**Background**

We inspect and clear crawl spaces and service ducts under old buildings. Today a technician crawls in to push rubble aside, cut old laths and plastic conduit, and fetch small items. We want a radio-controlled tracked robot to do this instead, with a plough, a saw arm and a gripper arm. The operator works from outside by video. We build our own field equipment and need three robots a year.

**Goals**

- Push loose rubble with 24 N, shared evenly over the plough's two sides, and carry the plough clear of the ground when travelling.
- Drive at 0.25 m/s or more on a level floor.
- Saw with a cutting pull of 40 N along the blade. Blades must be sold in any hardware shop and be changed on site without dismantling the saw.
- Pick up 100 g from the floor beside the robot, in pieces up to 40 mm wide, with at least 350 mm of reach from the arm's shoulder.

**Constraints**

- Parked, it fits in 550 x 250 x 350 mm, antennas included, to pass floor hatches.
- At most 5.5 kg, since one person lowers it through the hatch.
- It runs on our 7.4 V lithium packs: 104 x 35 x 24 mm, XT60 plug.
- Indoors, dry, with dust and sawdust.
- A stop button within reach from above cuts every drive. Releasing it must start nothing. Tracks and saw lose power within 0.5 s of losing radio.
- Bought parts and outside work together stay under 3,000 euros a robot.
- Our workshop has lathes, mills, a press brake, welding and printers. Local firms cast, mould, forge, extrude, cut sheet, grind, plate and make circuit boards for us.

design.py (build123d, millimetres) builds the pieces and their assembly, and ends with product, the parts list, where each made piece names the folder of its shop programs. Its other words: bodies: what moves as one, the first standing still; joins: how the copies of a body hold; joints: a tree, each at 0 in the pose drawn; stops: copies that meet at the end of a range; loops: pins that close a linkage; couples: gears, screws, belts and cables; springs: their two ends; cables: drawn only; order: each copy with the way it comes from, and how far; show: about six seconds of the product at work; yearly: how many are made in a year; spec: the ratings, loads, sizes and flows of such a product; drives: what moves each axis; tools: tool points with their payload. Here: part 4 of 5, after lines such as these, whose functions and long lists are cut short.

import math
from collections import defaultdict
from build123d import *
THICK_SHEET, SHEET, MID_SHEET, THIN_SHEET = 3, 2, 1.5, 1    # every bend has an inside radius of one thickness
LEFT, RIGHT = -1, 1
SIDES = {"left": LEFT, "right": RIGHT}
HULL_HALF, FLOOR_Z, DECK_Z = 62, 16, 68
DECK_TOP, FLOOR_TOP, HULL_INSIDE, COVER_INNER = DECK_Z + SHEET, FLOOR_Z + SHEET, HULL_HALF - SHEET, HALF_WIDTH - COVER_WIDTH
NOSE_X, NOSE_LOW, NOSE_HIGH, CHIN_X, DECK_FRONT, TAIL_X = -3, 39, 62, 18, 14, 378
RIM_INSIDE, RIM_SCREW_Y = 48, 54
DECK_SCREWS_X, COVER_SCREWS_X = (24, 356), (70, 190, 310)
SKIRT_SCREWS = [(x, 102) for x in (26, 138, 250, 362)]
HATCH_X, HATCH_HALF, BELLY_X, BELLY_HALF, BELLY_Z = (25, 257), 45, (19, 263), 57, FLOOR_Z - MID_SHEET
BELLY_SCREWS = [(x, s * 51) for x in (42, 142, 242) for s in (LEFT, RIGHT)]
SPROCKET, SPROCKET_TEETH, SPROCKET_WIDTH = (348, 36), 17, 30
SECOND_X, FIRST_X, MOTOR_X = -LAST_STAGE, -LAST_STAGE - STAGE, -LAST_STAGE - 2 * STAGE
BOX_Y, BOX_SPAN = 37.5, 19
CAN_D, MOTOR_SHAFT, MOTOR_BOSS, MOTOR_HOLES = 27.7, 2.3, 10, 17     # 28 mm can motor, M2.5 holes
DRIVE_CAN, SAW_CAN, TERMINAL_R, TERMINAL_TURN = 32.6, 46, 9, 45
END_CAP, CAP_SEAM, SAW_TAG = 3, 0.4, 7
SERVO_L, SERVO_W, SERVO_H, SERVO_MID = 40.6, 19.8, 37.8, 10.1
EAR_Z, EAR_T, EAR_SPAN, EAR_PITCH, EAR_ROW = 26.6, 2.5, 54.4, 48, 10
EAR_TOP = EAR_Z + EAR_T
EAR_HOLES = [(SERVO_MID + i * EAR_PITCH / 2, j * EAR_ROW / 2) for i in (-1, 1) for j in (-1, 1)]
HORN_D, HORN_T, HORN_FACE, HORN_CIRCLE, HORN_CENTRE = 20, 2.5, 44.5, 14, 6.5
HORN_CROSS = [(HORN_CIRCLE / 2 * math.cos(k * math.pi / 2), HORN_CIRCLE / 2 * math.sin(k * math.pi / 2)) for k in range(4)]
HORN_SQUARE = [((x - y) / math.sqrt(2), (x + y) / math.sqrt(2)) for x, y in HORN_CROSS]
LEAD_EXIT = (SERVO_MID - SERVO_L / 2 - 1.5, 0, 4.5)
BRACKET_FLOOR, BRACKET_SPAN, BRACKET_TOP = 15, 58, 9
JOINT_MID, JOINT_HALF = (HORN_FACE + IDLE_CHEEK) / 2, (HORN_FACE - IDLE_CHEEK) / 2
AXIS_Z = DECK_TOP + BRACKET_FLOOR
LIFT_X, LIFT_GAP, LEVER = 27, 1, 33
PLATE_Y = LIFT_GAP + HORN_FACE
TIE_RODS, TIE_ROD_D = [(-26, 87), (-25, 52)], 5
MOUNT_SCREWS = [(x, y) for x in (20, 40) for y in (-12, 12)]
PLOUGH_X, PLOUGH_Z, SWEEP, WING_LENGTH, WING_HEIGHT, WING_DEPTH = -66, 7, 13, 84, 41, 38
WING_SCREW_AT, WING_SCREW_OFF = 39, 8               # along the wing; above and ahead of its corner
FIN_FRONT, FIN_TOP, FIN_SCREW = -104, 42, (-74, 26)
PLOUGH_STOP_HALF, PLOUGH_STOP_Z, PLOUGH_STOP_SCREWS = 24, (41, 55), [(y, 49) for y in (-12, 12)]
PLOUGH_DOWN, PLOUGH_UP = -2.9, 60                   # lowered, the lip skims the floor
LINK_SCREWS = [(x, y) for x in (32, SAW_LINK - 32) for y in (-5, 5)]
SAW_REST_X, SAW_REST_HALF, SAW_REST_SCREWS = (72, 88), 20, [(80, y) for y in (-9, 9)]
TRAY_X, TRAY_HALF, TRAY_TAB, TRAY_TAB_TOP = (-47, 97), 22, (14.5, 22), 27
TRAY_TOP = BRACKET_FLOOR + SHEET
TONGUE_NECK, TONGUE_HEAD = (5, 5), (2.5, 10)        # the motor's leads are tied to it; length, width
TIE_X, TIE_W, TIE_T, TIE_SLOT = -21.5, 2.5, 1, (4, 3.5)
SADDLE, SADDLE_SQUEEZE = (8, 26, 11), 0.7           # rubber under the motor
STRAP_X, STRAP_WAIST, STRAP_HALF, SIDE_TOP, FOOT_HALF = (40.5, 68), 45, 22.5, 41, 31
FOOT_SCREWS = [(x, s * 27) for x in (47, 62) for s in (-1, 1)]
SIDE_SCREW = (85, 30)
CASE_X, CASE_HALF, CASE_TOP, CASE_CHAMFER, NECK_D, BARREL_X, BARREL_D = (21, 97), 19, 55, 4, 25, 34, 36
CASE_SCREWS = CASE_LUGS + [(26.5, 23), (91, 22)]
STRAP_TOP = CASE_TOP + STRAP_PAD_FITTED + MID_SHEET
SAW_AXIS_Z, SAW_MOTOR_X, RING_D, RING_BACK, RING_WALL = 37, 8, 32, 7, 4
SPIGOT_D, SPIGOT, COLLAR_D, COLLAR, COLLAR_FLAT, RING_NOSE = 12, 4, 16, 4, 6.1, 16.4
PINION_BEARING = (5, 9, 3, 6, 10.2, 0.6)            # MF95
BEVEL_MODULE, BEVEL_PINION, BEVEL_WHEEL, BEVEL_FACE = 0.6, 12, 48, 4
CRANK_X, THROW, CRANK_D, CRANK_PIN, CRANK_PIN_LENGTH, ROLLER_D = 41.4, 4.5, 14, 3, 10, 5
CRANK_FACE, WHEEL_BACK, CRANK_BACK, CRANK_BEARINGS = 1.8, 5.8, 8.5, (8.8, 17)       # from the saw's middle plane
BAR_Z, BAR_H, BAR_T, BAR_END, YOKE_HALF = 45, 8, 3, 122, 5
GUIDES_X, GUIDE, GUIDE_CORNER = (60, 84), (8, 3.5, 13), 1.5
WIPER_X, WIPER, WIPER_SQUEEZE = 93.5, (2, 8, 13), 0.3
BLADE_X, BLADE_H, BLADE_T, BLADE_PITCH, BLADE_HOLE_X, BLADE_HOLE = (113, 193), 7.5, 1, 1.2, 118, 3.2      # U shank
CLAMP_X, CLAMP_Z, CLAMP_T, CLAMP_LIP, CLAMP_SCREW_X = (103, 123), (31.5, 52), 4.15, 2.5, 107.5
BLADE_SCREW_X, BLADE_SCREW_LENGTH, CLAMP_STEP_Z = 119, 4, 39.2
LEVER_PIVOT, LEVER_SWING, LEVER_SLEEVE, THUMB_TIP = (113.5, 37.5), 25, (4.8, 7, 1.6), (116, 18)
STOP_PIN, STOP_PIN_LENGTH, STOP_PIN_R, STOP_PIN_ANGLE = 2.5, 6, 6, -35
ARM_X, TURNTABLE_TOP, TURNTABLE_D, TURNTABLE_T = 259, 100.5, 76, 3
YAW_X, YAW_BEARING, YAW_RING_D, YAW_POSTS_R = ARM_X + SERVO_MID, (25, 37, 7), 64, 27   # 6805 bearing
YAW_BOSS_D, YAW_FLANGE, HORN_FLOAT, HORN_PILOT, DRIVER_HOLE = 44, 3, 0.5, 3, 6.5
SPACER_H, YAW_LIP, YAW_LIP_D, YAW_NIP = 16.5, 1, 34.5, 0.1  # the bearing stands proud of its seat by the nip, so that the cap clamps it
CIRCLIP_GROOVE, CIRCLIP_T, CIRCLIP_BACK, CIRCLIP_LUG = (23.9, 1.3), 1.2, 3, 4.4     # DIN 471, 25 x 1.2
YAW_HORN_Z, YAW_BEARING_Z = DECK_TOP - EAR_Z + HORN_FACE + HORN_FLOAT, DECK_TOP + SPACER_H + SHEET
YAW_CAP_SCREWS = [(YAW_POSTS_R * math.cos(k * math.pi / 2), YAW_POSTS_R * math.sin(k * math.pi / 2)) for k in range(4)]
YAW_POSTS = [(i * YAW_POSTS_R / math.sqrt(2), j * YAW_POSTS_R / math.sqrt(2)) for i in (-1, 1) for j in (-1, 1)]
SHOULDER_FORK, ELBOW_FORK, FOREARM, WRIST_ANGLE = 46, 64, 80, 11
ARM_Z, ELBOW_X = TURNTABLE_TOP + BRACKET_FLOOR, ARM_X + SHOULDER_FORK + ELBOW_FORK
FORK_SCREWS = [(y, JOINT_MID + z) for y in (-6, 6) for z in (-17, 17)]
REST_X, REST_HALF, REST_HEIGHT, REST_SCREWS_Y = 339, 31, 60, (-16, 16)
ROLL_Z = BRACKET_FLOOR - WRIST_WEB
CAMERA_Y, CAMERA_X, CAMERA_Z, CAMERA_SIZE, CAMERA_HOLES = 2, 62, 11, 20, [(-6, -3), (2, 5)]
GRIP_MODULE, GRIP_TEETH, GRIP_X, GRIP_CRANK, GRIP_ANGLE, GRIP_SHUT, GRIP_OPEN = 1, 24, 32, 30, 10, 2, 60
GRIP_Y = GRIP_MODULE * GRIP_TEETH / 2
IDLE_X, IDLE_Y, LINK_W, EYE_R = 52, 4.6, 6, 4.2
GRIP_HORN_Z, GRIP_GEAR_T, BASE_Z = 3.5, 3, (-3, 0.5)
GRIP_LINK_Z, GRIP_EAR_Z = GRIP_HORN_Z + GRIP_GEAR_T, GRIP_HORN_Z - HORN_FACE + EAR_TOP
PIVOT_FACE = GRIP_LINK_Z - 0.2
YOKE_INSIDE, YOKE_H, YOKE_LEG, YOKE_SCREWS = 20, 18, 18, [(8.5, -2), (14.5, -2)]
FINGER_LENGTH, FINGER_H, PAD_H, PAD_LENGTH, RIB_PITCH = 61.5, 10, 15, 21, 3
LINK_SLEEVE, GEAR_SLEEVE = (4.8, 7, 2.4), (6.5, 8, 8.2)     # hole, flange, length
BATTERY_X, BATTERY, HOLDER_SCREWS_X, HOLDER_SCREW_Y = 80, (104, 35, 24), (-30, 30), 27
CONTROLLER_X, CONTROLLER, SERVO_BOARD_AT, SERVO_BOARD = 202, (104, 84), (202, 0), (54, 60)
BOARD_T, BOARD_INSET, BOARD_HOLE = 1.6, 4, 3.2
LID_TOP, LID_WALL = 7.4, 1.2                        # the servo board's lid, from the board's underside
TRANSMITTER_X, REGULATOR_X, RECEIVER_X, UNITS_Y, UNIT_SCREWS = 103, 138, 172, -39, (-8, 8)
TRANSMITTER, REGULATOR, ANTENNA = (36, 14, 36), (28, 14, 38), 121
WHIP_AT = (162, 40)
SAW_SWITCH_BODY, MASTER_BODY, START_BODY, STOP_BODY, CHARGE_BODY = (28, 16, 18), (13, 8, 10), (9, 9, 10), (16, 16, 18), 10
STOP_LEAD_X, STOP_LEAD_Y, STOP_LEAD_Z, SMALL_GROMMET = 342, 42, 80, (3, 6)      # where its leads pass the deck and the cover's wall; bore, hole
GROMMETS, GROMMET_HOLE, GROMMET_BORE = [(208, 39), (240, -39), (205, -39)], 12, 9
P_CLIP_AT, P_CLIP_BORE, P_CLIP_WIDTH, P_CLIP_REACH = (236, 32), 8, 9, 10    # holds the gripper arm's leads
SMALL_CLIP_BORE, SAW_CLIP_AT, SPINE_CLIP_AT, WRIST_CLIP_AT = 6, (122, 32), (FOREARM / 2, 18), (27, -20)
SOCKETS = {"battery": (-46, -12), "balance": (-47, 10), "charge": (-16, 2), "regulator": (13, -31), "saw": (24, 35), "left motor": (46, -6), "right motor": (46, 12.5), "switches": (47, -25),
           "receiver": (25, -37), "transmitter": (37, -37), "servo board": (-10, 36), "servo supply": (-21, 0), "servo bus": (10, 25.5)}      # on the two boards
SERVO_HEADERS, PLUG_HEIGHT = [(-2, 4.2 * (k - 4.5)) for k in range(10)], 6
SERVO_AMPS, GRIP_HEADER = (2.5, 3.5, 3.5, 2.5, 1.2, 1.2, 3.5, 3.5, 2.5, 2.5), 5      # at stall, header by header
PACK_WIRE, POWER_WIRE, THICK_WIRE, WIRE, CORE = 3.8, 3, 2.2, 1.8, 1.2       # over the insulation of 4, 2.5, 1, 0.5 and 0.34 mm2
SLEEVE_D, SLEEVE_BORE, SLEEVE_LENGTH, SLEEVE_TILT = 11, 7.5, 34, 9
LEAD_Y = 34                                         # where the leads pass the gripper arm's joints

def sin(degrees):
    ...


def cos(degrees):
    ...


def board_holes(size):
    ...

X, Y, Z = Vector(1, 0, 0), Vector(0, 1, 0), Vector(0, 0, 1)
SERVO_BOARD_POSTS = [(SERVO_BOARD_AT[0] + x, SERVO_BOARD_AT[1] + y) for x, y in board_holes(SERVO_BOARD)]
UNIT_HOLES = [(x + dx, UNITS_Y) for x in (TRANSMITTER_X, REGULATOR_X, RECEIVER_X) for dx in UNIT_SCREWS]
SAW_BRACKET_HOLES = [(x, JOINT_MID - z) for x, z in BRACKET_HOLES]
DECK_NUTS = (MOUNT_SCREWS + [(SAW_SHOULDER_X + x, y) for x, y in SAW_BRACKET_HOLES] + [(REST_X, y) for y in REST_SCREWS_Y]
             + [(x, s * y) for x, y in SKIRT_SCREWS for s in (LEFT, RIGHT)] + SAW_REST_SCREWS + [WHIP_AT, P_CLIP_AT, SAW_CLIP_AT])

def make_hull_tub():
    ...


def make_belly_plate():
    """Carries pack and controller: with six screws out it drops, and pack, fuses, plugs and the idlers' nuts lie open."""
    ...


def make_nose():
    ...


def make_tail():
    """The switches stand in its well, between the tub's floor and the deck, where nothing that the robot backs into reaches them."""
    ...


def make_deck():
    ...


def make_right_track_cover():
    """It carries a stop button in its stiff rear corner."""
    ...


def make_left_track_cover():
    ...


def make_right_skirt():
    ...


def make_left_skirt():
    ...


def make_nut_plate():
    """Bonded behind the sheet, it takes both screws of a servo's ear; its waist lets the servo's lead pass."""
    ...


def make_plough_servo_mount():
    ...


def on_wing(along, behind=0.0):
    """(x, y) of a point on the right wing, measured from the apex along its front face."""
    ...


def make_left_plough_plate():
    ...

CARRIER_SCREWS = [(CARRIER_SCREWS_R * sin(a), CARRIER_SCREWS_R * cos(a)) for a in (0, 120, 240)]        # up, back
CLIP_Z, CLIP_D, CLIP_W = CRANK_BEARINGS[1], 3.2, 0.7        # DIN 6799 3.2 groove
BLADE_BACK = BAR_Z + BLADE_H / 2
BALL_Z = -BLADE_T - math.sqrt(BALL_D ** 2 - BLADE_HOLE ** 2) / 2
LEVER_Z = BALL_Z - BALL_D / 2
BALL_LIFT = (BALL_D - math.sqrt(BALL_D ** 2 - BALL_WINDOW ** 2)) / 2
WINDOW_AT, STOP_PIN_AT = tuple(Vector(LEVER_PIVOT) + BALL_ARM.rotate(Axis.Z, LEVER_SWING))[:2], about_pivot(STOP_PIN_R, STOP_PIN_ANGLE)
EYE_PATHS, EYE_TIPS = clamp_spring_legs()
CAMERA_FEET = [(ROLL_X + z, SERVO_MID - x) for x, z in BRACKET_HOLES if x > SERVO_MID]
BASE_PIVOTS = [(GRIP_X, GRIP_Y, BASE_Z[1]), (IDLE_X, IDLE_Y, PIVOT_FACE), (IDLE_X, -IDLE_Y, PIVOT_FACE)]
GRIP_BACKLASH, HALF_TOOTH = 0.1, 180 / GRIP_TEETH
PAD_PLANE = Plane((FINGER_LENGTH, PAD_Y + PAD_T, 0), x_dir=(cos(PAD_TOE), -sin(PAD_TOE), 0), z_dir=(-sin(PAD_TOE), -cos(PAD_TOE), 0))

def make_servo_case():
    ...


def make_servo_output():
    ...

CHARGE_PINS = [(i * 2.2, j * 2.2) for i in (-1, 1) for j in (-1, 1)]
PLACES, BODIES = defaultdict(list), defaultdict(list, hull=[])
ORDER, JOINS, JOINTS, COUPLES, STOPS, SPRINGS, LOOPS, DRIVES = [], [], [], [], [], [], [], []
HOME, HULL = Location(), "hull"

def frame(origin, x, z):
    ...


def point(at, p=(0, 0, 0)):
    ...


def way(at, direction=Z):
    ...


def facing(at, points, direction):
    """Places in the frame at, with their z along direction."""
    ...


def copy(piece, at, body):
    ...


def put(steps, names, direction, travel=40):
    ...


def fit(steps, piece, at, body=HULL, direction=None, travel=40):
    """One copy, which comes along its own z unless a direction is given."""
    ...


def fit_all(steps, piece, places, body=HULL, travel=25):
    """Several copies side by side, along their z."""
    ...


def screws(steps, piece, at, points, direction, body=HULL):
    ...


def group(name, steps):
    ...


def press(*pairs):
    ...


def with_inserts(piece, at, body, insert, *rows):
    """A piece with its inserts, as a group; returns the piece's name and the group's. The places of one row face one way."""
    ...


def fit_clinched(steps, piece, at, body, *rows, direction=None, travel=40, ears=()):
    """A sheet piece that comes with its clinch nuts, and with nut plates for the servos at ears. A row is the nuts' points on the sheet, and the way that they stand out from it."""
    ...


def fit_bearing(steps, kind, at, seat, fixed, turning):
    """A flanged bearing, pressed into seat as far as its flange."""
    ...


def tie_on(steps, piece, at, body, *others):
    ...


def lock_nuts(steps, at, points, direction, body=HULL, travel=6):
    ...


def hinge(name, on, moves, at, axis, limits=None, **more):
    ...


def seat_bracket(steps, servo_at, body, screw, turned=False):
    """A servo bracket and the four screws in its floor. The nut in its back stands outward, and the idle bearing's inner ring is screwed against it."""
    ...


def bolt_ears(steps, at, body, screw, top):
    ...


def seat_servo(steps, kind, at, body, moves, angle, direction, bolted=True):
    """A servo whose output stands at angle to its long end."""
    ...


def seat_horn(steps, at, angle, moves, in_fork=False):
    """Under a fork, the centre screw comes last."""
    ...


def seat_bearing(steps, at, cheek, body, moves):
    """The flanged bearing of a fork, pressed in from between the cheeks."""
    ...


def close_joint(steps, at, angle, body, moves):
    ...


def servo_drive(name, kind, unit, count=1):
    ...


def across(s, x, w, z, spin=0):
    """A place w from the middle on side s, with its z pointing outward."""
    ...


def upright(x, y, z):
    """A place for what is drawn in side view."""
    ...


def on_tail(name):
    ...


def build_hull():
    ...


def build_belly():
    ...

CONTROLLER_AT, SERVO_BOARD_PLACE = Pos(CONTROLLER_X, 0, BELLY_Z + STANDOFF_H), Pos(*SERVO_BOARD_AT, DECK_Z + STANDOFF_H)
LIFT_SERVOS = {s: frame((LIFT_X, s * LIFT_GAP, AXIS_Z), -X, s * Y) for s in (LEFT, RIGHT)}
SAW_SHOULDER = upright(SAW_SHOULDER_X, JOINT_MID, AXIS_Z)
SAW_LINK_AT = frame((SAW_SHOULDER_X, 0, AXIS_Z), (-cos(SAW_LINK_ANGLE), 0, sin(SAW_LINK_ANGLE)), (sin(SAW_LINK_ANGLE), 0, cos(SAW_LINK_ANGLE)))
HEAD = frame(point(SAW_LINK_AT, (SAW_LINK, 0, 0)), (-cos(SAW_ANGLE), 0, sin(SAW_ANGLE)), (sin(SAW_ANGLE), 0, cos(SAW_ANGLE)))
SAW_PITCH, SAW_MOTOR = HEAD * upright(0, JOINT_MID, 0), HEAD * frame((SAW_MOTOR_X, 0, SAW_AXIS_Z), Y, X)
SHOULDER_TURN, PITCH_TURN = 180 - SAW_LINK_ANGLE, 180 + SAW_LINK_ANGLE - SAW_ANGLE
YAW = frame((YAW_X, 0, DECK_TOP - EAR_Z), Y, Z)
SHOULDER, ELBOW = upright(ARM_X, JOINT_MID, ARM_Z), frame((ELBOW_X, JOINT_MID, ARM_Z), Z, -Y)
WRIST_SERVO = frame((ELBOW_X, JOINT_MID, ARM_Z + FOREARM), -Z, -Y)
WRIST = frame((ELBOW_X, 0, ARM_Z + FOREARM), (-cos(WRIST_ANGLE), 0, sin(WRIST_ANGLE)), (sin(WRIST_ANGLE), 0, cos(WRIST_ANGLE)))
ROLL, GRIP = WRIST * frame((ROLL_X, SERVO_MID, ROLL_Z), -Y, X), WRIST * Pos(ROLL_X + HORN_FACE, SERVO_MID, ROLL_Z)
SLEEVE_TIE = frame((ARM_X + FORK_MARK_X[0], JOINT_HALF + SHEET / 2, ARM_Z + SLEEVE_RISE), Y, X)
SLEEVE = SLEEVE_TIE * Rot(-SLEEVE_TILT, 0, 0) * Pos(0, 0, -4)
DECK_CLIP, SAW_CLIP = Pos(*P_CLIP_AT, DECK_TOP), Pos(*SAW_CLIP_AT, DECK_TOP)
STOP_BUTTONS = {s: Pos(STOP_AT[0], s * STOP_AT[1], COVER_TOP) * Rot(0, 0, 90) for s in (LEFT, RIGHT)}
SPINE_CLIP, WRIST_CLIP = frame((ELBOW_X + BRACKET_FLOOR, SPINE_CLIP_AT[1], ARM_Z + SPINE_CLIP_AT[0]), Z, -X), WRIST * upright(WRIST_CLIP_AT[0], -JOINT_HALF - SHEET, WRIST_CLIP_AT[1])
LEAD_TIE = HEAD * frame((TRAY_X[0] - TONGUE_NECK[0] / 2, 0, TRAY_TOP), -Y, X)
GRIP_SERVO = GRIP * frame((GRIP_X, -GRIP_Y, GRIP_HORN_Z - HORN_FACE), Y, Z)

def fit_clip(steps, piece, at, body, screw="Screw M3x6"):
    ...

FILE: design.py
def build_deck():
    link, steps = [], []
    web = fit_clinched(link, "Saw link web", SAW_LINK_AT, "saw link", *[([(x, s * (JOINT_HALF - SHEET), z) for x, z in LINK_SCREWS], -s * Y) for s in (-1, 1)])
    for at, angle, s, body, other in ((SAW_SHOULDER, SHOULDER_TURN, 1, "saw head", SAW_PITCH), (SAW_PITCH, PITCH_TURN, -1, HULL, SAW_SHOULDER)):
        cheek = fit(link, "Saw cheek", at * Pos(0, 0, HORN_FACE) * Rot(0, 0, angle), "saw link")
        screws(link, "Screw M3x6", SAW_LINK_AT, [(x, s * (JOINT_HALF + SHEET), z) for x, z in LINK_SCREWS], s * Y, "saw link")
        seat_bearing(link, other, cheek, body, "saw link")
    link = group("saw link", link)
    deck = fit_clinched(steps, "Deck", HOME, HULL, ([(x, y, DECK_Z) for x, y in DECK_NUTS], -Z), ears=[(YAW, -Z)])
    press(*[(post, deck) for post in fit_all(steps, "Standoff", [Pos(x, y, DECK_Z) for x, y in SERVO_BOARD_POSTS])])
    fit_all(steps, "Grommet", [Pos(x, y, DECK_TOP) for x, y in GROMMETS])
    fit_all(steps, "Small grommet", [Pos(STOP_LEAD_X, s * STOP_LEAD_Y, DECK_TOP) for s in (LEFT, RIGHT)])
    servo_drive("arm yaw", "Standard servo", seat_servo(steps, "Standard servo", YAW, HULL, "turntable", 0, Z))
    fit_all(steps, "Spacer", [Pos(YAW_X + x, y, DECK_TOP) for x, y in YAW_POSTS])
    screws(steps, "Screw M3x8", HOME, [(YAW_X + x, y, DECK_Z) for x, y in YAW_POSTS], -Z)
    fit_clinched(steps, "Plough servo mount", Pos(LIFT_X - SERVO_MID, 0, DECK_TOP), HULL, ears=[(at, Z) for at in LIFT_SERVOS.values()])
    screws(steps, "Screw M3x6", HOME, [(x, y, DECK_TOP + SHEET) for x, y in MOUNT_SCREWS], Z)
    units = [seat_servo(steps, "Standard servo", at, HULL, "plough", 0, Z) for at in LIFT_SERVOS.values()]
    servo_drive("plough lift", "Standard servo", units[0], count=2)
    rest = fit(steps, "Saw rest", HOME)
    screws(steps, "Screw M3x6", HOME, [(x, y, DECK_TOP + SHEET) for x, y in SAW_REST_SCREWS], Z)
    unit = seat_servo(steps, "Heavy servo", SAW_SHOULDER, HULL, "saw link", SHOULDER_TURN, seat_bracket(steps, SAW_SHOULDER, HULL, "Screw M3x6"))
    seat_horn(steps, SAW_SHOULDER, SHOULDER_TURN, "saw link", in_fork=True)
    put(steps, link, way(SAW_LINK_AT, X), 60)
    close_joint(steps, SAW_SHOULDER, SHOULDER_TURN, HULL, "saw link")
    hinge("saw shoulder", HULL, "saw link", point(SAW_LINK_AT), Y, [0, 90], after={"arm elbow": -60})
    STOPS.append({"joint": "saw shoulder", "at": 0, "between": [web, rest]})
    servo_drive("saw shoulder", "Heavy servo", unit)
    for name, x in (("Video transmitter", TRANSMITTER_X), ("Servo regulator", REGULATOR_X), ("Radio receiver", RECEIVER_X)):
        fit(steps, name, Pos(x, UNITS_Y, DECK_TOP))
    screws(steps, "Screw M3x6", HOME, [(x, y, DECK_Z) for x, y in UNIT_HOLES], -Z)
    fit(steps, "Servo board", SERVO_BOARD_PLACE)
    fit(steps, "Servo board lid", SERVO_BOARD_PLACE)
    screws(steps, "Screw M3x12", SERVO_BOARD_PLACE, [(x, y, LID_TOP) for x, y in board_holes(SERVO_BOARD)], Z)
    return group("deck", steps)

def build_plough(steps):
    aside, body = [], "plough"
    stop = fit(steps, "Plough stop", HOME, direction=-X)
    screws(steps, "Screw M3x6", HOME, [(NOSE_X - SHEET, y, z) for y, z in PLOUGH_STOP_SCREWS], -X)
    for at in LIFT_SERVOS.values():
        fit(steps, "Lever horn", at, body, travel=10)
    fit(aside, "Right plough plate", HOME, body)
    _, low_rod = fit_all(aside, "Tie rod", [upright(x, 0, z) for x, z in TIE_RODS], body, 100)
    fit(aside, "Left plough plate", HOME, body, -Y)
    for s in (LEFT, RIGHT):
        fit_all(aside, "Screw M3x8", [across(s, x, PLATE_Y + SHEET, z) for x, z in TIE_RODS], body)
    for side, s in SIDES.items():
        front = Vector(-cos(SWEEP), s * sin(SWEEP), 0)
        fit(aside, f"{side.title()} plough wing", HOME, body, front, 50)
        for behind, up, out, screw in ((0, WING_SCREW_OFF, front, "Button screw M3x8"), (-WING_SCREW_OFF, MID_SHEET, Z, "Flat screw M3x10")):
            x, y = on_wing(WING_SCREW_AT, behind)
            seat = Vector(x, s * y, PLOUGH_Z + up)
            screws(aside, screw, HOME, [seat - out * (MID_SHEET + SHEET)], -out, body)
            lock_nuts(aside, HOME, [seat], out, body, 9)
    fit(aside, "Plough fin", HOME, body, Z, 50)
    screws(aside, "Screw M3x8", HOME, [(FIN_SCREW[0], -MID_SHEET / 2, FIN_SCREW[1])], -Y, body)
    lock_nuts(aside, HOME, [(FIN_SCREW[0], 1.5 * MID_SHEET, FIN_SCREW[1])], Y, body)
    put(steps, group("plough", aside), -X, 70)
    for at in LIFT_SERVOS.values():
        screws(steps, "Screw M3x8", at, [(0, 0, HORN_FACE + SHEET)], Z, body)
        screws(steps, "Screw M3x6", at, [(LEVER, 0, HORN_FACE + SHEET)], Z, body)
    hinge("plough lift", HULL, body, [LIFT_X, 0, AXIS_Z], Y, [PLOUGH_DOWN, PLOUGH_UP])
    STOPS.append({"joint": "plough lift", "at": PLOUGH_DOWN, "between": [low_rod, stop]})


def build_blade_clamp(steps, side_view):
    bar, near, spot = "saw bar", way(HEAD, Y), lambda at, z: facing(side_view, [(*at, z)], -Z)[0]
    clamp = fit(steps, "Blade clamp", side_view, bar, near)
    fit(steps, "Button screw M3x8", spot((CLAMP_SCREW_X, BAR_Z), -CLAMP_T), bar)
    pin = fit(steps, "Stop pin", spot(STOP_PIN_AT, LEVER_Z - MID_SHEET + STOP_PIN_LENGTH), bar)
    press((pin, clamp))
    blade = fit(steps, "Blade", side_view, "blade", way(HEAD, X), 20)
    ball = fit(steps, "Lock ball", spot((BLADE_HOLE_X, BAR_Z), BALL_Z), "lock ball")
    lever = fit(steps, "Thumb lever", side_view * Pos(0, 0, LEVER_Z - MID_SHEET), "thumb lever", near)
    fit(steps, "Lever sleeve", spot(LEVER_PIVOT, -CLAMP_T), bar)
    fit(steps, "Lever screw", spot(LEVER_PIVOT, -CLAMP_T - LEVER_SLEEVE[2] - 0.8), bar)
    spring = fit(steps, "Clamp spring", side_view, bar, near)
    screw_at = facing(side_view, [(BLADE_SCREW_X, BLADE_BACK + BLADE_SCREW_LENGTH, -BLADE_T / 2)], Y)[0]
    screw = fit(steps, "Blade screw", screw_at, "blade screw", travel=10)
    hinge("thumb lever", bar, "thumb lever", point(side_view, (*LEVER_PIVOT, LEVER_Z)), near, [0, LEVER_SWING])
    JOINTS.extend([{"name": "blade screw", "type": "screw", "on": bar, "moves": "blade screw", "at": point(screw_at, (0, 0, -BLADE_SCREW_LENGTH / 2)), "axis": way(screw_at), "pitch": 0.5,
                    "range": [0, 7 * 360], "comes_out": True},
                   {"name": "lock ball", "type": "slide", "on": bar, "moves": "lock ball", "at": point(side_view, (BLADE_HOLE_X, BAR_Z, BALL_Z)), "axis": near, "range": [0, round(BALL_LIFT, 2)],
                    "after": {"thumb lever": LEVER_SWING}, "holds_by": [lever, ball]},
                   {"name": "blade", "type": "slide", "on": bar, "moves": "blade", "at": point(side_view, (BLADE_HOLE_X, BAR_Z, -BLADE_T / 2)), "axis": way(HEAD, X), "range": [0, CLAMP_X[1] - BLADE_X[0] + 2],
                    "after": {"blade screw": 360, "thumb lever": LEVER_SWING, "lock ball": round(BALL_LIFT, 2)}, "holds_by": [screw, blade], "comes_out": True}])
    STOPS.extend({"joint": "thumb lever", "at": end, "between": [lever, pin]} for end in (0, LEVER_SWING))
    SPRINGS.append({"copy": spring, "from": [bar, point(side_view, EYE_TIPS[0])], "to": ["thumb lever", point(side_view, EYE_TIPS[1])]})


def build_saw():
    """The saw unit: motor, bevel pair, crank, yoke and blade."""
    head, near, aside, steps = "saw head", way(HEAD, Y), [], []
    crank_at, side_view = HEAD * frame((CRANK_X, 0, SAW_AXIS_Z), Z, -Y), HEAD * upright(0, BAR_T / 2, 0)
    crank = fit(aside, "Saw crank", crank_at, "saw crank")
    wheel = fit(aside, "Bevel wheel", crank_at, "saw crank", near)
    pin = fit(aside, "Crank pin", crank_at * Pos(THROW, 0, CRANK_BACK - CRANK_PIN_LENGTH), "saw crank", near)
    crank_group, aside = group("crank", aside), []
    carrier = fit(aside, "Crank carrier", crank_at, head)
    for z, flip in zip(CRANK_BEARINGS, (180, 0)):
        fit_bearing(aside, "Crank", crank_at * Pos(0, 0, z) * Rot(flip, 0, 0), carrier, head, "saw crank")
    put(aside, crank_group, near)
    fit(aside, "E-clip", crank_at * Pos(0, 0, CLIP_Z + 0.02), "saw crank", way(crank_at, -X), 20)
    crank_group, aside = group("crank in its carrier", aside), []
    motor = [copy("Saw motor", SAW_MOTOR, head), copy("Saw motor rotor", SAW_MOTOR, "saw rotor")]
    put(aside, motor, Z)
    motor_ring = fit(aside, "Saw motor ring", SAW_MOTOR, head)
    fit_all(aside, "Cap screw M2.5x8", facing(SAW_MOTOR, [(0, s * MOTOR_HOLES / 2, RING_WALL) for s in (-1, 1)], Z), head)
    fit_bearing(aside, "Pinion", SAW_MOTOR * Pos(0, 0, RING_NOSE + PINION_BEARING[5]), motor_ring, head, "saw rotor")
    pinion = fit(aside, "Bevel pinion", HEAD * frame((CRANK_X, 0, SAW_AXIS_Z), -Y, -X) * Rot(0, 0, 180 / BEVEL_PINION), "saw rotor", way(HEAD, X))
    motor_group, aside = group("saw motor", aside), []
    fit(aside, "Saw bar", side_view, "saw bar")
    fit(aside, "Felt wiper", HEAD * frame((WIPER_X, 0, BAR_Z), Y, X), head)
    bar_group = group("saw bar", aside)
    (_, far_half), (_, lid) = (with_inserts(name, HEAD, head, "Insert M4", facing(HEAD, [(SIDE_SCREW[0], s * CASE_HALF, SIDE_SCREW[1])], s * Y)) for name, s in (("Saw housing", -1), ("Saw housing lid", 1)))
    put(steps, far_half, Z)
    press((wheel, crank), (pin, crank), (pinion, motor[1]))
    put(steps, crank_group, near)
    screws(steps, "Sunk screw M3x8", crank_at, [(x, y, CASE_HALF) for x, y in CARRIER_SCREWS], Z, head)
    put(steps, motor_group, near)
    fit(steps, "Crank roller", crank_at * Pos(THROW, 0, -BAR_T / 2), "saw crank", near)
    fit_all(steps, "Bar guide", [HEAD * frame((x, 0, BAR_Z), X, Y) for x in GUIDES_X], head)
    put(steps, bar_group, near)
    put(steps, [copy("Bar guide", HEAD * frame((x, 0, BAR_Z), X, -Y), head) for x in GUIDES_X], near)
    put(steps, lid, near)
    screws(steps, "Tapping screw", HEAD, [(x, 5, z) for x, z in CASE_SCREWS], Y, head)
    build_blade_clamp(steps, side_view)
    hinge("saw stroke", head, "saw crank", point(crank_at, (0, 0, sum(CRANK_BEARINGS) / 2)), way(crank_at))
    hinge("saw rotor", head, "saw rotor", point(SAW_MOTOR), way(HEAD, -X))
    JOINTS.append({"name": "saw bar", "type": "slide", "on": head, "moves": "saw bar", "at": point(HEAD, (sum(GUIDES_X) / 2, 0, BAR_Z)), "axis": way(HEAD, X), "range": [-THROW, THROW]})
    COUPLES.append({"follows": "saw rotor", "drive": "saw stroke", "ratio": -BEVEL_WHEEL / BEVEL_PINION, "between": [pinion, wheel]})
    LOOPS.append({"type": "slot", "between": ["saw bar", "saw crank"], "at": point(crank_at, (THROW, 0, 0)), "axis": way(crank_at), "along": way(HEAD)})
    DRIVES.append({"joint": "saw stroke", "by": motor, "rated": 0.07, "peak": 0.3, "speed": 18000})     # 12000 rpm, 85 mN m at stall
    return group("saw", steps)


def build_saw_head(steps):
    head, aside, strap, saw = "saw head", [], [], build_saw()
    roof = fit(strap, "Saw strap", HEAD, head)
    JOINS.append([fit(strap, "Strap pad", HEAD * frame(((STRAP_WAIST + STRAP_X[1]) / 2, 0, STRAP_TOP - MID_SHEET), X, -Z), head, travel=50), roof, "glue"])
    strap = group("saw strap", strap)
    tray = fit_clinched(aside, "Saw tray", HEAD, head, ([(x, y, TRAY_TOP) for x, y in SAW_BRACKET_HOLES], Z))
    unit = seat_servo(aside, "Heavy servo", SAW_PITCH, head, "saw link", PITCH_TURN, seat_bracket(aside, SAW_PITCH, head, "Screw M3x6", turned=True))
    seat_horn(aside, SAW_PITCH, PITCH_TURN, "saw link", in_fork=True)
    JOINS.append([fit(aside, "Motor saddle", HEAD * frame((TIE_X - SADDLE[0] / 2, 0, TRAY_TOP), Y, X), head, way(HEAD)), tray, "glue"])
    put(aside, saw, way(HEAD), 60)
    for side, s in (("Left", 1), ("Right", -1)):
        fit(aside, f"{side} saw plate", HEAD, head, way(HEAD, s * Y))
        fit_all(aside, "Side washer", facing(HEAD, [(SIDE_SCREW[0], s * (CASE_HALF + MID_SHEET), SIDE_SCREW[1])], s * Y), head)
        screws(aside, "Screw M4x10", HEAD, [(SIDE_SCREW[0], s * (CASE_HALF + MID_SHEET + 1), SIDE_SCREW[1])], s * Y, head)
    put(aside, strap, way(HEAD), 60)
    fit_all(aside, "Button screw M3x20", facing(HEAD, [(x, y, TRAY_TOP + 2 * MID_SHEET) for x, y in FOOT_SCREWS], Z), head, 60)
    lock_nuts(aside, HEAD, [(x, y, BRACKET_FLOOR) for x, y in FOOT_SCREWS], -Z, head, 25)
    tie_on(aside, "Cable tie", SAW_MOTOR * Pos(0, 0, TIE_X - SAW_MOTOR_X), head, "Saw motor-1", tray)
    tie_on(aside, "Lead tie", LEAD_TIE, head, tray)
    put(steps, group("saw head", aside), way(HEAD), 50)
    close_joint(steps, SAW_PITCH, PITCH_TURN, head, "saw link")
    hinge("saw pitch", "saw link", head, point(HEAD), -Y, [0, 90], after={"saw shoulder": 40})
    servo_drive("saw pitch", "Heavy servo", unit)


def build_gripper():
    steps, base = [], "gripper"
    put(steps, with_inserts("Gripper base", GRIP, base, "Insert M3", facing(GRIP, BASE_PIVOTS, Z))[1], Z)
    angle = 45 - 90 - GRIP_ANGLE
    unit = seat_servo(steps, "Light servo", GRIP_SERVO, base, "right crank", angle, way(GRIP, -Z), False)
    screws(steps, "Short tapping screw", GRIP_SERVO, [(x, y, EAR_Z) for x, y in EAR_HOLES], -Z, base)
    seat_horn(steps, GRIP_SERVO, angle, "right crank")
    gears = [fit(steps, "Gripper drive gear", GRIP * Pos(GRIP_X, -GRIP_Y, GRIP_LINK_Z), "right crank"),
             fit(steps, "Gripper idle gear", GRIP * Pos(GRIP_X, GRIP_Y, GRIP_LINK_Z) * Rot(0, 0, HALF_TOOTH), "left crank")]

    def pivot(at, body, sleeve="Link sleeve", size=LINK_SLEEVE, screw="Screw M3x8"):
        fit(steps, sleeve, at, body)
        screws(steps, screw, at, [(0, 0, size[2] + 0.8)], Z, body)

    for side, s, screw in (("right", -1, "Screw M3x8"), ("left", 1, "Screw M3x6")):
        crank, link, finger = (f"{side} {part}" for part in ("crank", "link", "finger"))
        crank_at, link_at = (GRIP * Pos(x, s * y, GRIP_LINK_Z) * Rot(0, 0, s * GRIP_ANGLE) for x, y in ((GRIP_X, GRIP_Y), (IDLE_X, IDLE_Y)))
        eye = lambda at, x: at * Pos(x, 0, PIVOT_FACE - GRIP_LINK_Z)
        fit(steps, "Gripper crank", crank_at, crank)
        screws(steps, screw, crank_at, [(x, y, SHEET) for x, y in HORN_SQUARE], Z, crank)
        fit(steps, "Gripper link", link_at, link)
        pivot(eye(link_at, 0), base)
        finger_at = eye(crank_at, GRIP_CRANK) * Pos(0, 0, -FINGER_H / 2) * Rot(0, 0, -s * GRIP_ANGLE) * Rot(90 - s * 90, 0, 0)
        name, ready = with_inserts("Finger", finger_at, finger, "Insert M3", [eye(at, GRIP_CRANK) for at in (crank_at, link_at)])
        JOINS.append([fit(ORDER[-1]["steps"], "Finger pad", finger_at * Location(PAD_PLANE), finger, travel=10), name, "glue"])
        put(steps, ready, way(GRIP, -Z))
        pivot(eye(crank_at, GRIP_CRANK), finger)
        pivot(eye(link_at, GRIP_CRANK), finger)
        axis = way(GRIP, s * Z)
        hinge("grip" if s < 0 else crank, base, crank, point(crank_at), axis, [GRIP_SHUT - GRIP_ANGLE, GRIP_OPEN - GRIP_ANGLE] if s < 0 else None)
        hinge(link, base, link, point(link_at, (0, 0, 1)), axis)
        hinge(finger, crank, finger, point(crank_at, (GRIP_CRANK, 0, 1)), axis)
        LOOPS.append({"between": [link, finger], "at": point(link_at, (GRIP_CRANK, 0, 1)), "axis": axis})
    pivot(GRIP * Pos(GRIP_X, GRIP_Y, BASE_Z[1]), base, "Gear sleeve", GEAR_SLEEVE, "Screw M3x14")
    COUPLES.append({"follows": "left crank", "drive": "grip", "ratio": 1, "between": gears[::-1]})
    servo_drive("grip", "Light servo", unit)
    return group("gripper", steps)


def build_wrist():
    aside, steps, body = [], [], "wrist"
    fit_clinched(aside, "Camera bracket", WRIST, body, ([(x, y, ROLL_Z + BRACKET_FLOOR + SHEET) for x, y in CAMERA_FEET], Z))
    camera_at = WRIST * frame((CAMERA_X, CAMERA_Y, CAMERA_Z), Y, X)
    fit(aside, "Camera", camera_at, body)
    screws(aside, "Screw M2x6", camera_at, [(x, y, -SHEET) for x, y in CAMERA_HOLES], -Z, body)
    fit_clinched(aside, "Servo bracket", ROLL, body, direction=way(WRIST, -Z), ears=[(ROLL, way(WRIST, -Z))])
    screws(aside, "Screw M3x6", WRIST, [(x, y, ROLL_Z + BRACKET_FLOOR - SHEET) for x, y in CAMERA_FEET], -Z, body)
    unit = seat_servo(aside, "Light servo", ROLL, body, "gripper", 45, way(WRIST, -Z), False)
    carrier = group("roll servo", aside)
    wrist_fork = fit_clinched(steps, "Wrist fork", WRIST, body, ([(WRIST_CLIP_AT[0], -JOINT_HALF, WRIST_CLIP_AT[1])], Y))
    seat_bearing(steps, WRIST_SERVO, wrist_fork, "forearm", body)
    fit_clip(steps, "Small lead clip", WRIST_CLIP, body)
    put(steps, carrier, way(WRIST), 50)
    bolt_ears(steps, ROLL, body, "Screw M3x10", EAR_TOP + SHEET)
    seat_horn(steps, ROLL, 45, "gripper")
    fit(steps, "Gripper yoke", GRIP, "gripper", way(GRIP, X))
    screws(steps, "Screw M3x5", GRIP, [(SHEET, y, z) for y, z in HORN_SQUARE], X, "gripper")
    put(steps, build_gripper(), way(GRIP, X))
    for s in (-1, 1):
        screws(steps, "Short tapping screw", GRIP, [(x, s * (YOKE_INSIDE + SHEET), z) for x, z in YOKE_SCREWS], s * Y, "gripper")
    hinge("wrist roll", body, "gripper", point(GRIP), way(GRIP, X), [-90, 90])
    servo_drive("wrist roll", "Light servo", unit)
    return group("wrist", steps)


def build_turntable(steps):
    """It is pressed together aside, where each ring of the bearing can be backed. The outer ring is shut in between lip and cap, the inner between collar and circlip.
    The horn has no centre screw, and floats on the spline: the bearing alone carries the arm."""
    aside, table, at = [], "turntable", Pos(YAW_X, 0, YAW_BEARING_Z)
    seat = fit(aside, "Bearing ring", at * Pos(0, 0, YAW_NIP))
    rings = [copy("Yaw bearing " + name, at, body) for name, body in (("outer", HULL), ("inner", table))]
    put(aside, rings, -Z)
    press((rings[0], seat), (rings[1], fit(aside, "Turntable", Pos(YAW_X, 0, TURNTABLE_TOP), table)))
    fit(aside, "Circlip", at * Pos(0, 0, -CIRCLIP_T), table, -Z, 10)
    fit(aside, "Bearing cap", at * Pos(0, 0, -SHEET), direction=-Z, travel=10)
    screws(aside, "Screw M3x5", at, [(x, y, -SHEET) for x, y in YAW_CAP_SCREWS], -Z)
    fit(aside, "Disc horn", YAW * Pos(0, 0, HORN_FLOAT), table, -Z, 10)
    screws(aside, "Screw M3x12", HOME, [(YAW_X + x, y, TURNTABLE_TOP - TURNTABLE_T) for x, y in HORN_CROSS], Z, table)
    put(steps, group("turntable", aside), Z)
    fit_all(steps, "Screw M3x10", [at * Pos(x, y, YAW_NIP + YAW_FLANGE) for x, y in YAW_POSTS])


def build_gripper_arm(steps):
    upper, fore, table = [], [], "turntable"
    build_turntable(steps)
    shoulder = seat_servo(steps, "Heavy servo", SHOULDER, table, "upper arm", 0, seat_bracket(steps, SHOULDER, table, "Screw M3x5"))
    seat_horn(steps, SHOULDER, 0, "upper arm", in_fork=True)
    fit(steps, "Arm rest", Pos(REST_X, 0, DECK_TOP), travel=70)
    screws(steps, "Screw M3x6", HOME, [(REST_X, y, DECK_TOP + SHEET) for y in REST_SCREWS_Y], Z)
    elbow_fork = ELBOW * Rot(0, 0, 90)
    forks = fit_clinched(upper, "Shoulder fork", SHOULDER, "upper arm", ([(SHOULDER_FORK - SHEET, y, z) for y, z in FORK_SCREWS], -X)), fit(upper, "Elbow fork", elbow_fork, "upper arm", X)
    screws(upper, "Screw M3x6", elbow_fork, [(ELBOW_FORK - SHEET, y, z) for y, z in FORK_SCREWS], -X, "upper arm")
    seat_bearing(upper, SHOULDER, forks[0], table, "upper arm")
    seat_bearing(upper, ELBOW, forks[1], "forearm", "upper arm")
    put(steps, group("upper arm", upper), Z)
    close_joint(steps, SHOULDER, 0, table, "upper arm")
    wrist_turn = 45 - 90 - WRIST_ANGLE
    fit(fore, "Forearm spine", frame((ELBOW_X + BRACKET_FLOOR + THICK_SHEET, 0, ARM_Z), Z, -X), "forearm")
    elbow = seat_servo(fore, "Heavy servo", ELBOW, "forearm", "upper arm", 90, seat_bracket(fore, ELBOW, "forearm", "Screw M3x5"))     # a standard servo would work at three quarters of its stall
    wrist = seat_servo(fore, "Standard servo", WRIST_SERVO, "forearm", "wrist", wrist_turn, seat_bracket(fore, WRIST_SERVO, "forearm", "Screw M3x5", turned=True))
    fit_clip(fore, "Small lead clip", SPINE_CLIP, "forearm", "Screw M3x5")
    seat_horn(fore, ELBOW, 90, "upper arm", in_fork=True)
    seat_horn(fore, WRIST_SERVO, wrist_turn, "wrist", in_fork=True)
    put(steps, group("forearm", fore), X)
    close_joint(steps, ELBOW, 90, "forearm", "upper arm")
    put(steps, build_wrist(), way(WRIST, X))
    close_joint(steps, WRIST_SERVO, wrist_turn, "forearm", "wrist")
    hinge("arm yaw", HULL, table, [YAW_X, 0, YAW_BEARING_Z + YAW_BEARING[2] / 2], Z, [-90, 90], after={"arm elbow": -60, "arm shoulder": 60})
    hinge("arm shoulder", table, "upper arm", [ARM_X, 0, ARM_Z], -Y, [0, 180], after={"arm elbow": -100, "wrist pitch": 60})     # the servo's whole travel; straight ahead the saw arm stands in the last part of it
    hinge("arm elbow", "upper arm", "forearm", [ELBOW_X, 0, ARM_Z], -Y, [-130, 50], after={"wrist pitch": 90})
    hinge("wrist pitch", "forearm", "wrist", point(WRIST), Y, [-12, 168])
    for name, kind, unit in (("arm shoulder", "Heavy servo", shoulder), ("arm elbow", "Heavy servo", elbow), ("wrist pitch", "Standard servo", wrist)):
        servo_drive(name, kind, unit)


def build_cover(side, s):
    steps = []
    fit(steps, f"{side.title()} track cover", HOME)
    fit(steps, "Cover grommet", across(s, STOP_LEAD_X, COVER_INNER, STOP_LEAD_Z) * Rot(180, 0, 0))
    fit(steps, "Stop button", STOP_BUTTONS[s])
    fit(steps, "Stop button nut", STOP_BUTTONS[s] * Pos(0, 0, -THIN_SHEET) * Rot(180, 0, 0), travel=30)
    return group(f"{side} cover", steps)


def build_robot():
    steps = build_hull()
    put(steps, build_deck(), Z, 60)
    screws(steps, "Screw M3x6", HOME, [(x, s * RIM_SCREW_Y, DECK_TOP) for x in DECK_SCREWS_X for s in (LEFT, RIGHT)], Z)
    build_plough(steps)
    build_saw_head(steps)
    build_gripper_arm(steps)
    fit(steps, "Rod antenna", Pos(TRANSMITTER_X, UNITS_Y, DECK_TOP + TRANSMITTER[2]), travel=10)
    fit(steps, "Whip antenna", Pos(*WHIP_AT, DECK_TOP), travel=10)
    for side, s in SIDES.items():
        fit(steps, f"{side.title()} skirt", HOME, direction=s * Y)
        screws(steps, "Screw M3x5", HOME, [(x, s * y, DECK_TOP + THIN_SHEET) for x, y in SKIRT_SCREWS], Z)
        put(steps, build_cover(side, s), Z)
        screws(steps, "Screw M3x8", HOME, [(x, s * RIM_SCREW_Y, DECK_TOP + THIN_SHEET) for x in COVER_SCREWS_X], Z)
    sleeve = copy("Lead sleeve", SLEEVE, "upper arm")
    steps.append({"put": [sleeve], "in_place": "wound"})
    tie_on(steps, "Sleeve tie", SLEEVE_TIE, "upper arm", sleeve, "Shoulder fork-1")
    fit_clip(steps, "Lead clip", DECK_CLIP, HULL)
    fit_clip(steps, "Small lead clip", SAW_CLIP, HULL)
    put(steps, build_belly(), -Z)
    screws(steps, "Button screw M3x6", HOME, [(x, y, BELLY_Z) for x, y in BELLY_SCREWS], -Z)
    ORDER.extend(steps)


build_robot()

# Rails: 7.4 V, 46 A at the very peak, from the pack (100 A, XT60, 4 mm2) to the controller, where every branch starts with its fuse.
#   Servos: 30 A fuse and relay K1 (35 A), 2.5 mm2 to the regulator; 6 V, 20 A (30 A peak) on to the servo board, which makes 3.3 V for its PCA9685.
#   Tracks and saw: 25 A fuse and relay K2 (35 A). Logic: 1.5 A PTC and the master switch; 5 V, 0.1 A from the Nano to the receiver.
#   Transmitter: 0.5 A PTC; 5 V, 0.1 A from it to the camera. Charge socket: plus (5 A fuse), minus, middle tap (0.5 A PTC) and thermistor.
#   The balance lead's plus and minus end blind in their socket: the XT60 is the only return, and the pack's protection lies in it.
# Drive motors: 3.5 A at stall, one bridge of IRF7404 and IRF7403 (6.7 A, TC4427, dead time) with shunt and 1.5 A PTC each, two 0.5 mm2 wires each.
# Saw motor: 3.5 A running, 15 A at stall, its own 7.5 A fuse, IRLZ44N with a freewheel diode, two green 1 mm2 wires; the saw switch breaks the plus wire.
# Ten servos, each with its own potentiometer and driver: 26.4 A if all stall; each has one unbroken three-core lead of 0.34 mm2 to the servo board,
#   and there a PTC that its stall current trips: 1.6 A for 3.5 A, 1.1 A for 2.5 A, 0.5 A for 1.2 A. The grip's current is measured too, and it closes only until it draws 0.35 A.
# Camera: one three-core lead to the video transmitter. Receiver: a serial lead to the controller, and a coaxial lead to the whip.
# Stop: two buttons in series, one on each cover. Either breaks the coils of K1, K2 and the holding relay K3, and so cuts every drive. Released, it starts nothing: only the start button on the tail
#   picks K3 up again. The Nano reads the coils' feed. A watchdog drops K2 when radio or program fail for 0.3 s. There are no brakes.
CABLES = []
RED, BLACK, GREEN, ORANGE, BROWN = "#c0303a plastic", "black plastic", "#2a9d74 plastic", "#d0772c plastic", "#8a4632 plastic"
SERVO_CORES = (ORANGE, RED, BROWN)


def cable(d, cores, *runs, row=X):
    """One wire, or several side by side. A run is a body and its points; a point without a direction of its own heads from the one before it to the one after."""
    cores, stops = [cores] if isinstance(cores, str) else cores, [(body, Vector(p[:3]), p[3:]) for body, *points in runs for p in points]
    legs = [(b[1] - a[1]).normalized() for a, b in zip(stops, stops[1:])]
    heads = [(Vector(own[0]) if own else a + b).normalized() for (_, _, own), a, b in zip(stops, legs[:1] + legs, legs + legs[-1:])]
    sides = [Y if abs(heads[-1].X) > 0.9 else row]      # a ribbon lies along its row of pins, and does not twist from there
    for head, before in zip(heads[-2::-1], heads[::-1]):
        halfway = head + before
        sides.insert(0, sides[0] - halfway * (2 * sides[0].dot(halfway) / max(halfway.dot(halfway), 1e-9)))
    for k, finish in enumerate(cores):
        through = [[body, [round(v, 2) for v in p + side * (d * (k - (len(cores) - 1) / 2))], [round(v, 3) for v in head]] for (body, p, _), head, side in zip(stops, heads, sides)]
        CABLES.append({"d": d, "finish": finish, "through": through})


def plug(board, spot, heading, across=(0, 0)):
    """Where a lead stands in a socket of a board."""
    return (*point(board, (spot[0] + across[0], spot[1] + across[1], BOARD_T + PLUG_HEIGHT)), heading)


def through_deck(k, dx, dy):
    x, y = GROMMETS[k]
    return (x + dx, y + dy, DECK_Z - 3, Z), (x + dx, y + dy, DECK_TOP + 3, Z)


def servo_lead(channel_number, servo_at, body, first, *runs):
    """From a servo to its header; first holds the points that move with the servo."""
    header = plug(SERVO_BOARD_PLACE, SERVO_HEADERS[channel_number], -Z)
    cable(CORE, SERVO_CORES, (body, (*point(servo_at, LEAD_EXIT), way(servo_at, -X)), *first), *runs, (HULL, (*header[:2], header[2] + 8, -Z), header))


def to_tail(slot):
    """The way over the left motor, where the wires to the tail panel lie side by side."""
    return [(x, -15 - 2.4 * (slot % 5), 55 + 3 * (slot // 5), X) for x in (262, 306)]


def terminals(at, body):
    """The two tags behind a switch."""
    return [point(at, (s * body[0] / 3, 0, -SHEET - body[2] - 4)) for s in (1, -1)]


def to_stop(s, k):
    """From below the deck to a tag of the stop button on side s: the outer one for k = -1, the inner one for k = 1."""
    x, end = STOP_LEAD_X + k * (CORE + 0.1) / 2, terminals(STOP_BUTTONS[s], STOP_BODY)[(1 + k * s) // 2]
    return [(x, s * (STOP_LEAD_Y - 6.5), DECK_Z - 6.5, s * Y), (x, s * STOP_LEAD_Y, DECK_Z, Z), (x, s * STOP_LEAD_Y, DECK_TOP + 2, Z),
            (x + 10, s * (STOP_LEAD_Y - 1), 91 - k, X), (x + 20 - 2 * k, s * (STOP_LEAD_Y + 3), 83, -Z), (x + 11, s * (STOP_LEAD_Y + 6), 75 + k, -X),      # slack to lift the cover off
            (x, s * (COVER_INNER - 3), STOP_LEAD_Z, s * Y), (x, s * (COVER_INNER + 3), STOP_LEAD_Z, s * Y), (*end, X)]


def through_clip(clip, bore, k, s):
    """Lead k in a P-clip, heading along s times its x."""
    r = bore / 2 - 2.1
    return [(*point(clip, (end * P_CLIP_WIDTH / 2, P_CLIP_REACH + r * cos(60 * k), 1 + bore / 2 + r * sin(60 * k))), way(clip, s * X)) for end in (-s, s)]

def wire_hull():                                    # the leads to the controller are long enough for the belly plate to drop 40 mm
    at, pack_end = lambda name, heading=Z, across=(0, 0): plug(CONTROLLER_AT, SOCKETS[name], heading, across), BATTERY_X + BATTERY[0] / 2
    for k, finish in ((1, RED), (-1, BLACK)):
        end = at("battery", -Z, (0, -3.6 * k))
        cable(PACK_WIRE, finish, (HULL, (pack_end, 13 + 2.2 * k, 26, X), (144, 13 + 2.2 * k, 38, Z), (144, 13 + 2.2 * k, 44, Z), (150, 0.5, 58.5 + 2.2 * k), (*end[:2], 44, -Z), end))
    cable(CORE, (BLACK, ORANGE, RED, GREEN, GREEN), (HULL, (pack_end, -12, 36, X), (143, -9, 39), (151, 3, 46), (155, 10, 38, -Z), at("balance", -Z)), row=Y)
    for side, s in SIDES.items():
        motor_at = across(s, SPROCKET[0] + MOTOR_X, BOX_Y - MID_SHEET, SPROCKET[1]) * Rot(0, 0, TERMINAL_TURN)
        for k, finish in ((1, RED), (-1, BLACK)):
            x, y, z = point(motor_at, (k * TERMINAL_R, 0, -DRIVE_CAN - 1.5))
            start = at(f"{side} motor", Z, (0, 2 * k))
            cable(WIRE, finish, (HULL, start, (248, start[1] + 3 * s, 41), (249 - k, s * 28, 45 + k), (259, s * (38 + k), 38, X), (270 + k, s * 25, 36, -s * Y), (274, y + 6 * s, min(z, 39)), (283, y, z, X), (x, y, z, X)))
    master, button = terminals(on_tail("Master switch"), MASTER_BODY), terminals(on_tail("Start button"), START_BODY)
    for k, (finish, end) in enumerate(zip((RED, ORANGE, BROWN, GREEN), master + button)):
        start = at("switches", Z, (0, 2 * (k - 1.5)))
        cable(CORE, finish, (HULL, start, (246, start[1], 42), (234, start[1] + 2, 50, Z), (243, start[1] + 3, 57 + k), *to_tail(9 - k), (322, -12, 62 - 1.3 * k), (334, end[1] - 3, end[2] + 2), (*end, X)))
    between = [(*p[:3], -p[3]) for p in to_stop(LEFT, 1)[::-1]] + to_stop(RIGHT, 1)      # from one stop button to the other, in series
    for finish, points in ((ORANGE, [(*master[1], (-1, 1, 2)), *to_stop(RIGHT, -1)]), (GREEN, between), (BROWN, [(*button[0], (-1, -1, 2)), *to_stop(LEFT, -1)])):
        cable(CORE, finish, (HULL, *points))
    for k, (finish, (z, y)) in enumerate(zip((RED, BLACK, ORANGE, GREEN), CHARGE_PINS)):
        start, end = at("charge", Z, (3.96 * (k - 1.5), 0)), point(on_tail("Charge socket"), (z, y, -CHARGE_BODY - 4))
        cable(WIRE, finish, (HULL, start, (start[0], 2, 42, Z), (start[0] + 6, 12 - 2 * k, 52), (214, 18 - 2.4 * k, 52, X), (240, -14 - 2.4 * k, 52), *to_tail(1 + k), (321 + k, -2 - 2 * k, 45), (334, end[1] - 3, end[2] + 2), (*end, X)))


def wire_saw():
    """The two leads are clipped to the deck and tied to the tray; the free loop between takes up both joints."""
    at = lambda k: plug(CONTROLLER_AT, SOCKETS["saw"], Z, (2.5 * k, 0))
    feed, switched = terminals(on_tail("Saw switch"), SAW_SWITCH_BODY)
    cable(THICK_WIRE, GREEN, (HULL, at(-1), (223.5, 35, 42, Z), (232, 30, 55), (244, 8, 57), *to_tail(0), (*feed, X)))
    from_switch = [(*switched, -X), (324, -21, 44), *[(*p[:3], -X) for p in to_tail(5)[::-1]], (236, 2, 60), (213, 16, 56), (206.5, 33, 55)]
    from_board = [at(1), (228.5, 35, 38, Z), (234, 24, 48), (224, 10, 48, -X), (211, 24, 49), (209.5, 36, 55)]
    for k, first in ((-1, from_switch), (1, from_board)):
        clip = [(*point(SAW_CLIP, (s * P_CLIP_WIDTH / 2, P_CLIP_REACH + 1.2 * k, 1 + SMALL_CLIP_BORE / 2)), -X) for s in (1, -1)]
        tied = [(*point(HEAD, (x, 1.15 * k, TRAY_TOP + THICK_WIRE / 2)), way(HEAD, X)) for x in (TRAY_X[0] - TONGUE_NECK[0] - TONGUE_HEAD[0], TRAY_X[0] - 1)]
        tag = point(SAW_MOTOR, (k * TERMINAL_R, -1.4, 2 - SAW_CAN - SAW_TAG))
        cable(THICK_WIRE, GREEN, (HULL, *first, *through_deck(0, 1.5 * k, 1.5), (214 + 2 * k, 39, 100), (200, 35 + k, 117 + 2 * k, -X), (180, 33, 98 + 3 * k), (160 + k, 31, 79 + 1.2 * k), *clip,
                                  (106, 42 + 1.2 * k, 86, Z), (120, 41 + 1.2 * k, 101), (148, 34, 106 + 1.2 * k), (178, 17, 112 + 1.2 * k, -Y), (152, 2 - 1.2 * k, 109)),
              ("saw head", (120, -1.15 * k, 115), *tied, (*point(HEAD, (TRAY_X[0] + 5, 4 * k, TRAY_TOP + 9)), way(HEAD, (0, 0.5 * k, 1))), (*tag, way(HEAD))))


def wire_deck():
    at, board = lambda name, across=(0, 0): plug(CONTROLLER_AT, SOCKETS[name], Z, across), lambda name, across=(0, 0): plug(SERVO_BOARD_PLACE, SOCKETS[name], -Z, across)
    unit_end, unit_top = REGULATOR_X + REGULATOR[0] / 2, DECK_TOP + TRANSMITTER[2]
    for k, finish in ((-1, RED), (1, BLACK)):
        start, end = at("regulator", (0, 3.6 * k)), board("servo supply", (0, -3.6 * k))
        cable(POWER_WIRE, finish, (HULL, start, (*start[:2], 40, Z), (212 + k, -18 + 3 * k, 52 - 2 * k, Y), (226, -3 + 2 * k, 47 - 2 * k, X), (240 + 2 * k, -18, 46 - k, -Y), (240 + 1.6 * k, -33, 49), *through_deck(1, 1.6 * k, -1.3),
                                   (231 + k, -50, 98 - 6 * k), (198, -52, 106 - 8 * k, -X), (172, -51, 104 - 6 * k, -X), (unit_end, -43, 99 - 4 * k, -X)))
        cable(POWER_WIRE, finish, (HULL, (unit_end, -36, 92 - 2 * k, X), (166, -27 - k, 94 - 2 * k), (179, -13 - 4 * k, 98 - k, (0.3, 1, 0)), end))
    cable(CORE, (BLACK, BROWN, GREEN, ORANGE), (HULL, at("servo board"), (190, 34, 44), (178, 26, 52), (190, 16, 58, X), (204, 28, 57), *through_deck(0, 0, -1.8), (208, 37.2, 88, Z), (210, 31.5, 95), (212, 25.5, 89, -Z), board("servo bus")))
    cable(CORE, (BLACK, RED, ORANGE), (HULL, at("receiver"), (226, -39, 45), (205, -44, 49, -X), (188, -36, 52, Y), (198, -29, 56), *through_deck(2, 0, 1.3), (203, -37.7, 88), (190, -38, 97, -X), (RECEIVER_X + 1.5, UNITS_Y, 97, -X)))
    cable(CORE, (BLACK, RED), (HULL, at("transmitter"), (236, -41, 44), (205, -48, 52, -X), (183, -40, 56, Y), (196, -36, 58), *through_deck(2, 0, -1.3), (204, -38, 98), (191, -30, 112), (170, -29.3, 114), (150, -32, 114), (128, -41, 116, -X),
                               (TRANSMITTER_X + 14, UNITS_Y - 2, unit_top, -Z)))
    cable(WIRE, BLACK, (HULL, (RECEIVER_X, UNITS_Y + 8, DECK_TOP + 4, Y), (172, -10, 73), (173, 32, 73, Y), (WHIP_AT[0] + 3, WHIP_AT[1], DECK_TOP + 4, -X)))
    for k, (s, lift) in enumerate(LIFT_SERVOS.items()):
        servo_lead(9 - k, lift, HULL, [(52, 5.5 * s + 4, 81), (62, 24 + 3 * k, 76), (88, 48 + 3 * k, 75), (130, 50 + 3 * k, 75), (170, 47 + 3 * k, 80), (189, 27 - 3 * k, 98)])
    servo_lead(7, SAW_SHOULDER, HULL, [(111, 15, 92, Z), (121, 14, 100, X), (165, 12, 99), (188, 11, 101)])
    servo_lead(6, SAW_PITCH, "saw head", [(69, -10, 120)], ("saw link", (73, 5, 118), (83, 16, 113), (94, 10, 110), (98, -6, 109), (108, -14, 110)), (HULL, (125, -8, 108), (150, 2, 100), (172, 9, 101), (190, 8, 103)))
    servo_lead(0, YAW, HULL, [(263, -30, 48), (249, -38, 53), *through_deck(1, 0, 2), (233, -31, 92), (212, -21, 101)])


def wire_arm():
    """The leads are clipped to wrist, forearm and deck, and tied to the upper arm. From one hold to the next they pass the joint on its axis."""
    lane = lambda k: LEAD_Y + 1.2 * k
    sleeve = lambda k: [(*point(SLEEVE, (1.6 * cos(72 * k), 1.6 * sin(72 * k), z)), way(SLEEVE, -Z)) for z in (SLEEVE_LENGTH, 0)]
    loop = lambda k: (HULL, (284 + k, 53 + k, 89), (277, 52 + k, 77 + 0.6 * k), (256, 44, 76), *through_clip(DECK_CLIP, P_CLIP_BORE, k, -1), (223, 39, 82), (219 + 0.6 * k, 26, 98))
    upper_arm = lambda k: (("upper arm", (354, lane(k), 127), (340, 29 + k, 139), *sleeve(k), (272, 30 + 1.2 * k, 128)), ("turntable", (ARM_X, lane(k), ARM_Z), (268, 46 + k, 99)), loop(k))
    forearm = lambda k: (("forearm", *through_clip(SPINE_CLIP, SMALL_CLIP_BORE, 1.5 * k, -1), (ELBOW_X + 13, lane(k) - 1, 128), (ELBOW_X, lane(k), ARM_Z, -X)), *upper_arm(k))
    wrist = lambda k: (("wrist", *through_clip(WRIST_CLIP, SMALL_CLIP_BORE, 2 * k, -1)), ("forearm", (ELBOW_X, lane(k), ARM_Z + FOREARM), (ELBOW_X + 11, lane(k) - 2, 178)), *forearm(k))
    over = lambda channel_number: (HULL, (209, SERVO_HEADERS[channel_number][1] + 6, 102))
    servo_lead(1, SHOULDER, "turntable", [(237, 15, 111), (231, 19, 100), (235, 32, 95)], (HULL, (254, 47, 94), *loop(5)[1:]), over(1))
    servo_lead(2, ELBOW, "forearm", [(377, 15, 95, X), (388.5, 17, 100), (390.5, 24, 113), (383, 33, 119), (ELBOW_X, lane(0), ARM_Z, -X)], *upper_arm(0), over(2))
    servo_lead(3, WRIST_SERVO, "forearm", [(372, 19, 214), (379, 27, 210), (385, 29, 195), (383, 29, 176)], *forearm(1), over(3))
    servo_lead(4, ROLL, "wrist", [(322, -33, 178), (327, -24, 163), (325, 4, 160), (318, 27, 172), (320, 32, 189)], *wrist(2), over(4))
    servo_lead(GRIP_HEADER, GRIP_SERVO, "gripper", [(239, 22, 154), (231, 24, 128), (236, 36, 114), (268, 46, 114)], ("wrist", (300, 44, 150), (314, 36, 186)), *wrist(3), over(GRIP_HEADER))
    cable(0.8, (BLACK, RED, BLACK), ("wrist", (*point(WRIST, (CAMERA_X + 3.5, CAMERA_Y - CAMERA_SIZE / 2, CAMERA_Z)), Y), (308, 26, 213), (320, 32, 198)), *wrist(4),
          (HULL, (210, 0, 106), (192, -20, 112), (162, -28, 116), (126, -36, 118, -X), (TRANSMITTER_X + 10, UNITS_Y + 3, DECK_TOP + TRANSMITTER[2], -Z)))


wire_hull()
wire_saw()
wire_deck()
wire_arm()


def placed(piece, shape):
    return [at * shape for at in PLACES[piece]]


if __name__ == "__main__":
    servo_case, servo_output = make_servo_case(), make_servo_output()
    assembly = Compound(children=[
        *placed("Hull tub", make_hull_tub()),  # Hull tub
        *placed("Belly plate", make_belly_plate()),  # Belly plate
        *placed("Nut plate", make_nut_plate()),  # Nut plate
        *placed("Nose", make_nose()),  # Nose
        *placed("Tail", make_tail()),  # Tail
        *placed("Deck", make_deck()),  # Deck
        *placed("Left track cover", make_left_track_cover()),  # Left track cover
        *placed("Right track cover", make_right_track_cover()),  # Right track cover
        *placed("Left skirt", make_left_skirt()),  # Left skirt
        *placed("Right skirt", make_right_skirt()),  # Right skirt
        *placed("Plough servo mount", make_plough_servo_mount()),  # Plough servo mount
        *placed("Left plough plate", make_left_plough_plate()),  # Left plough plate
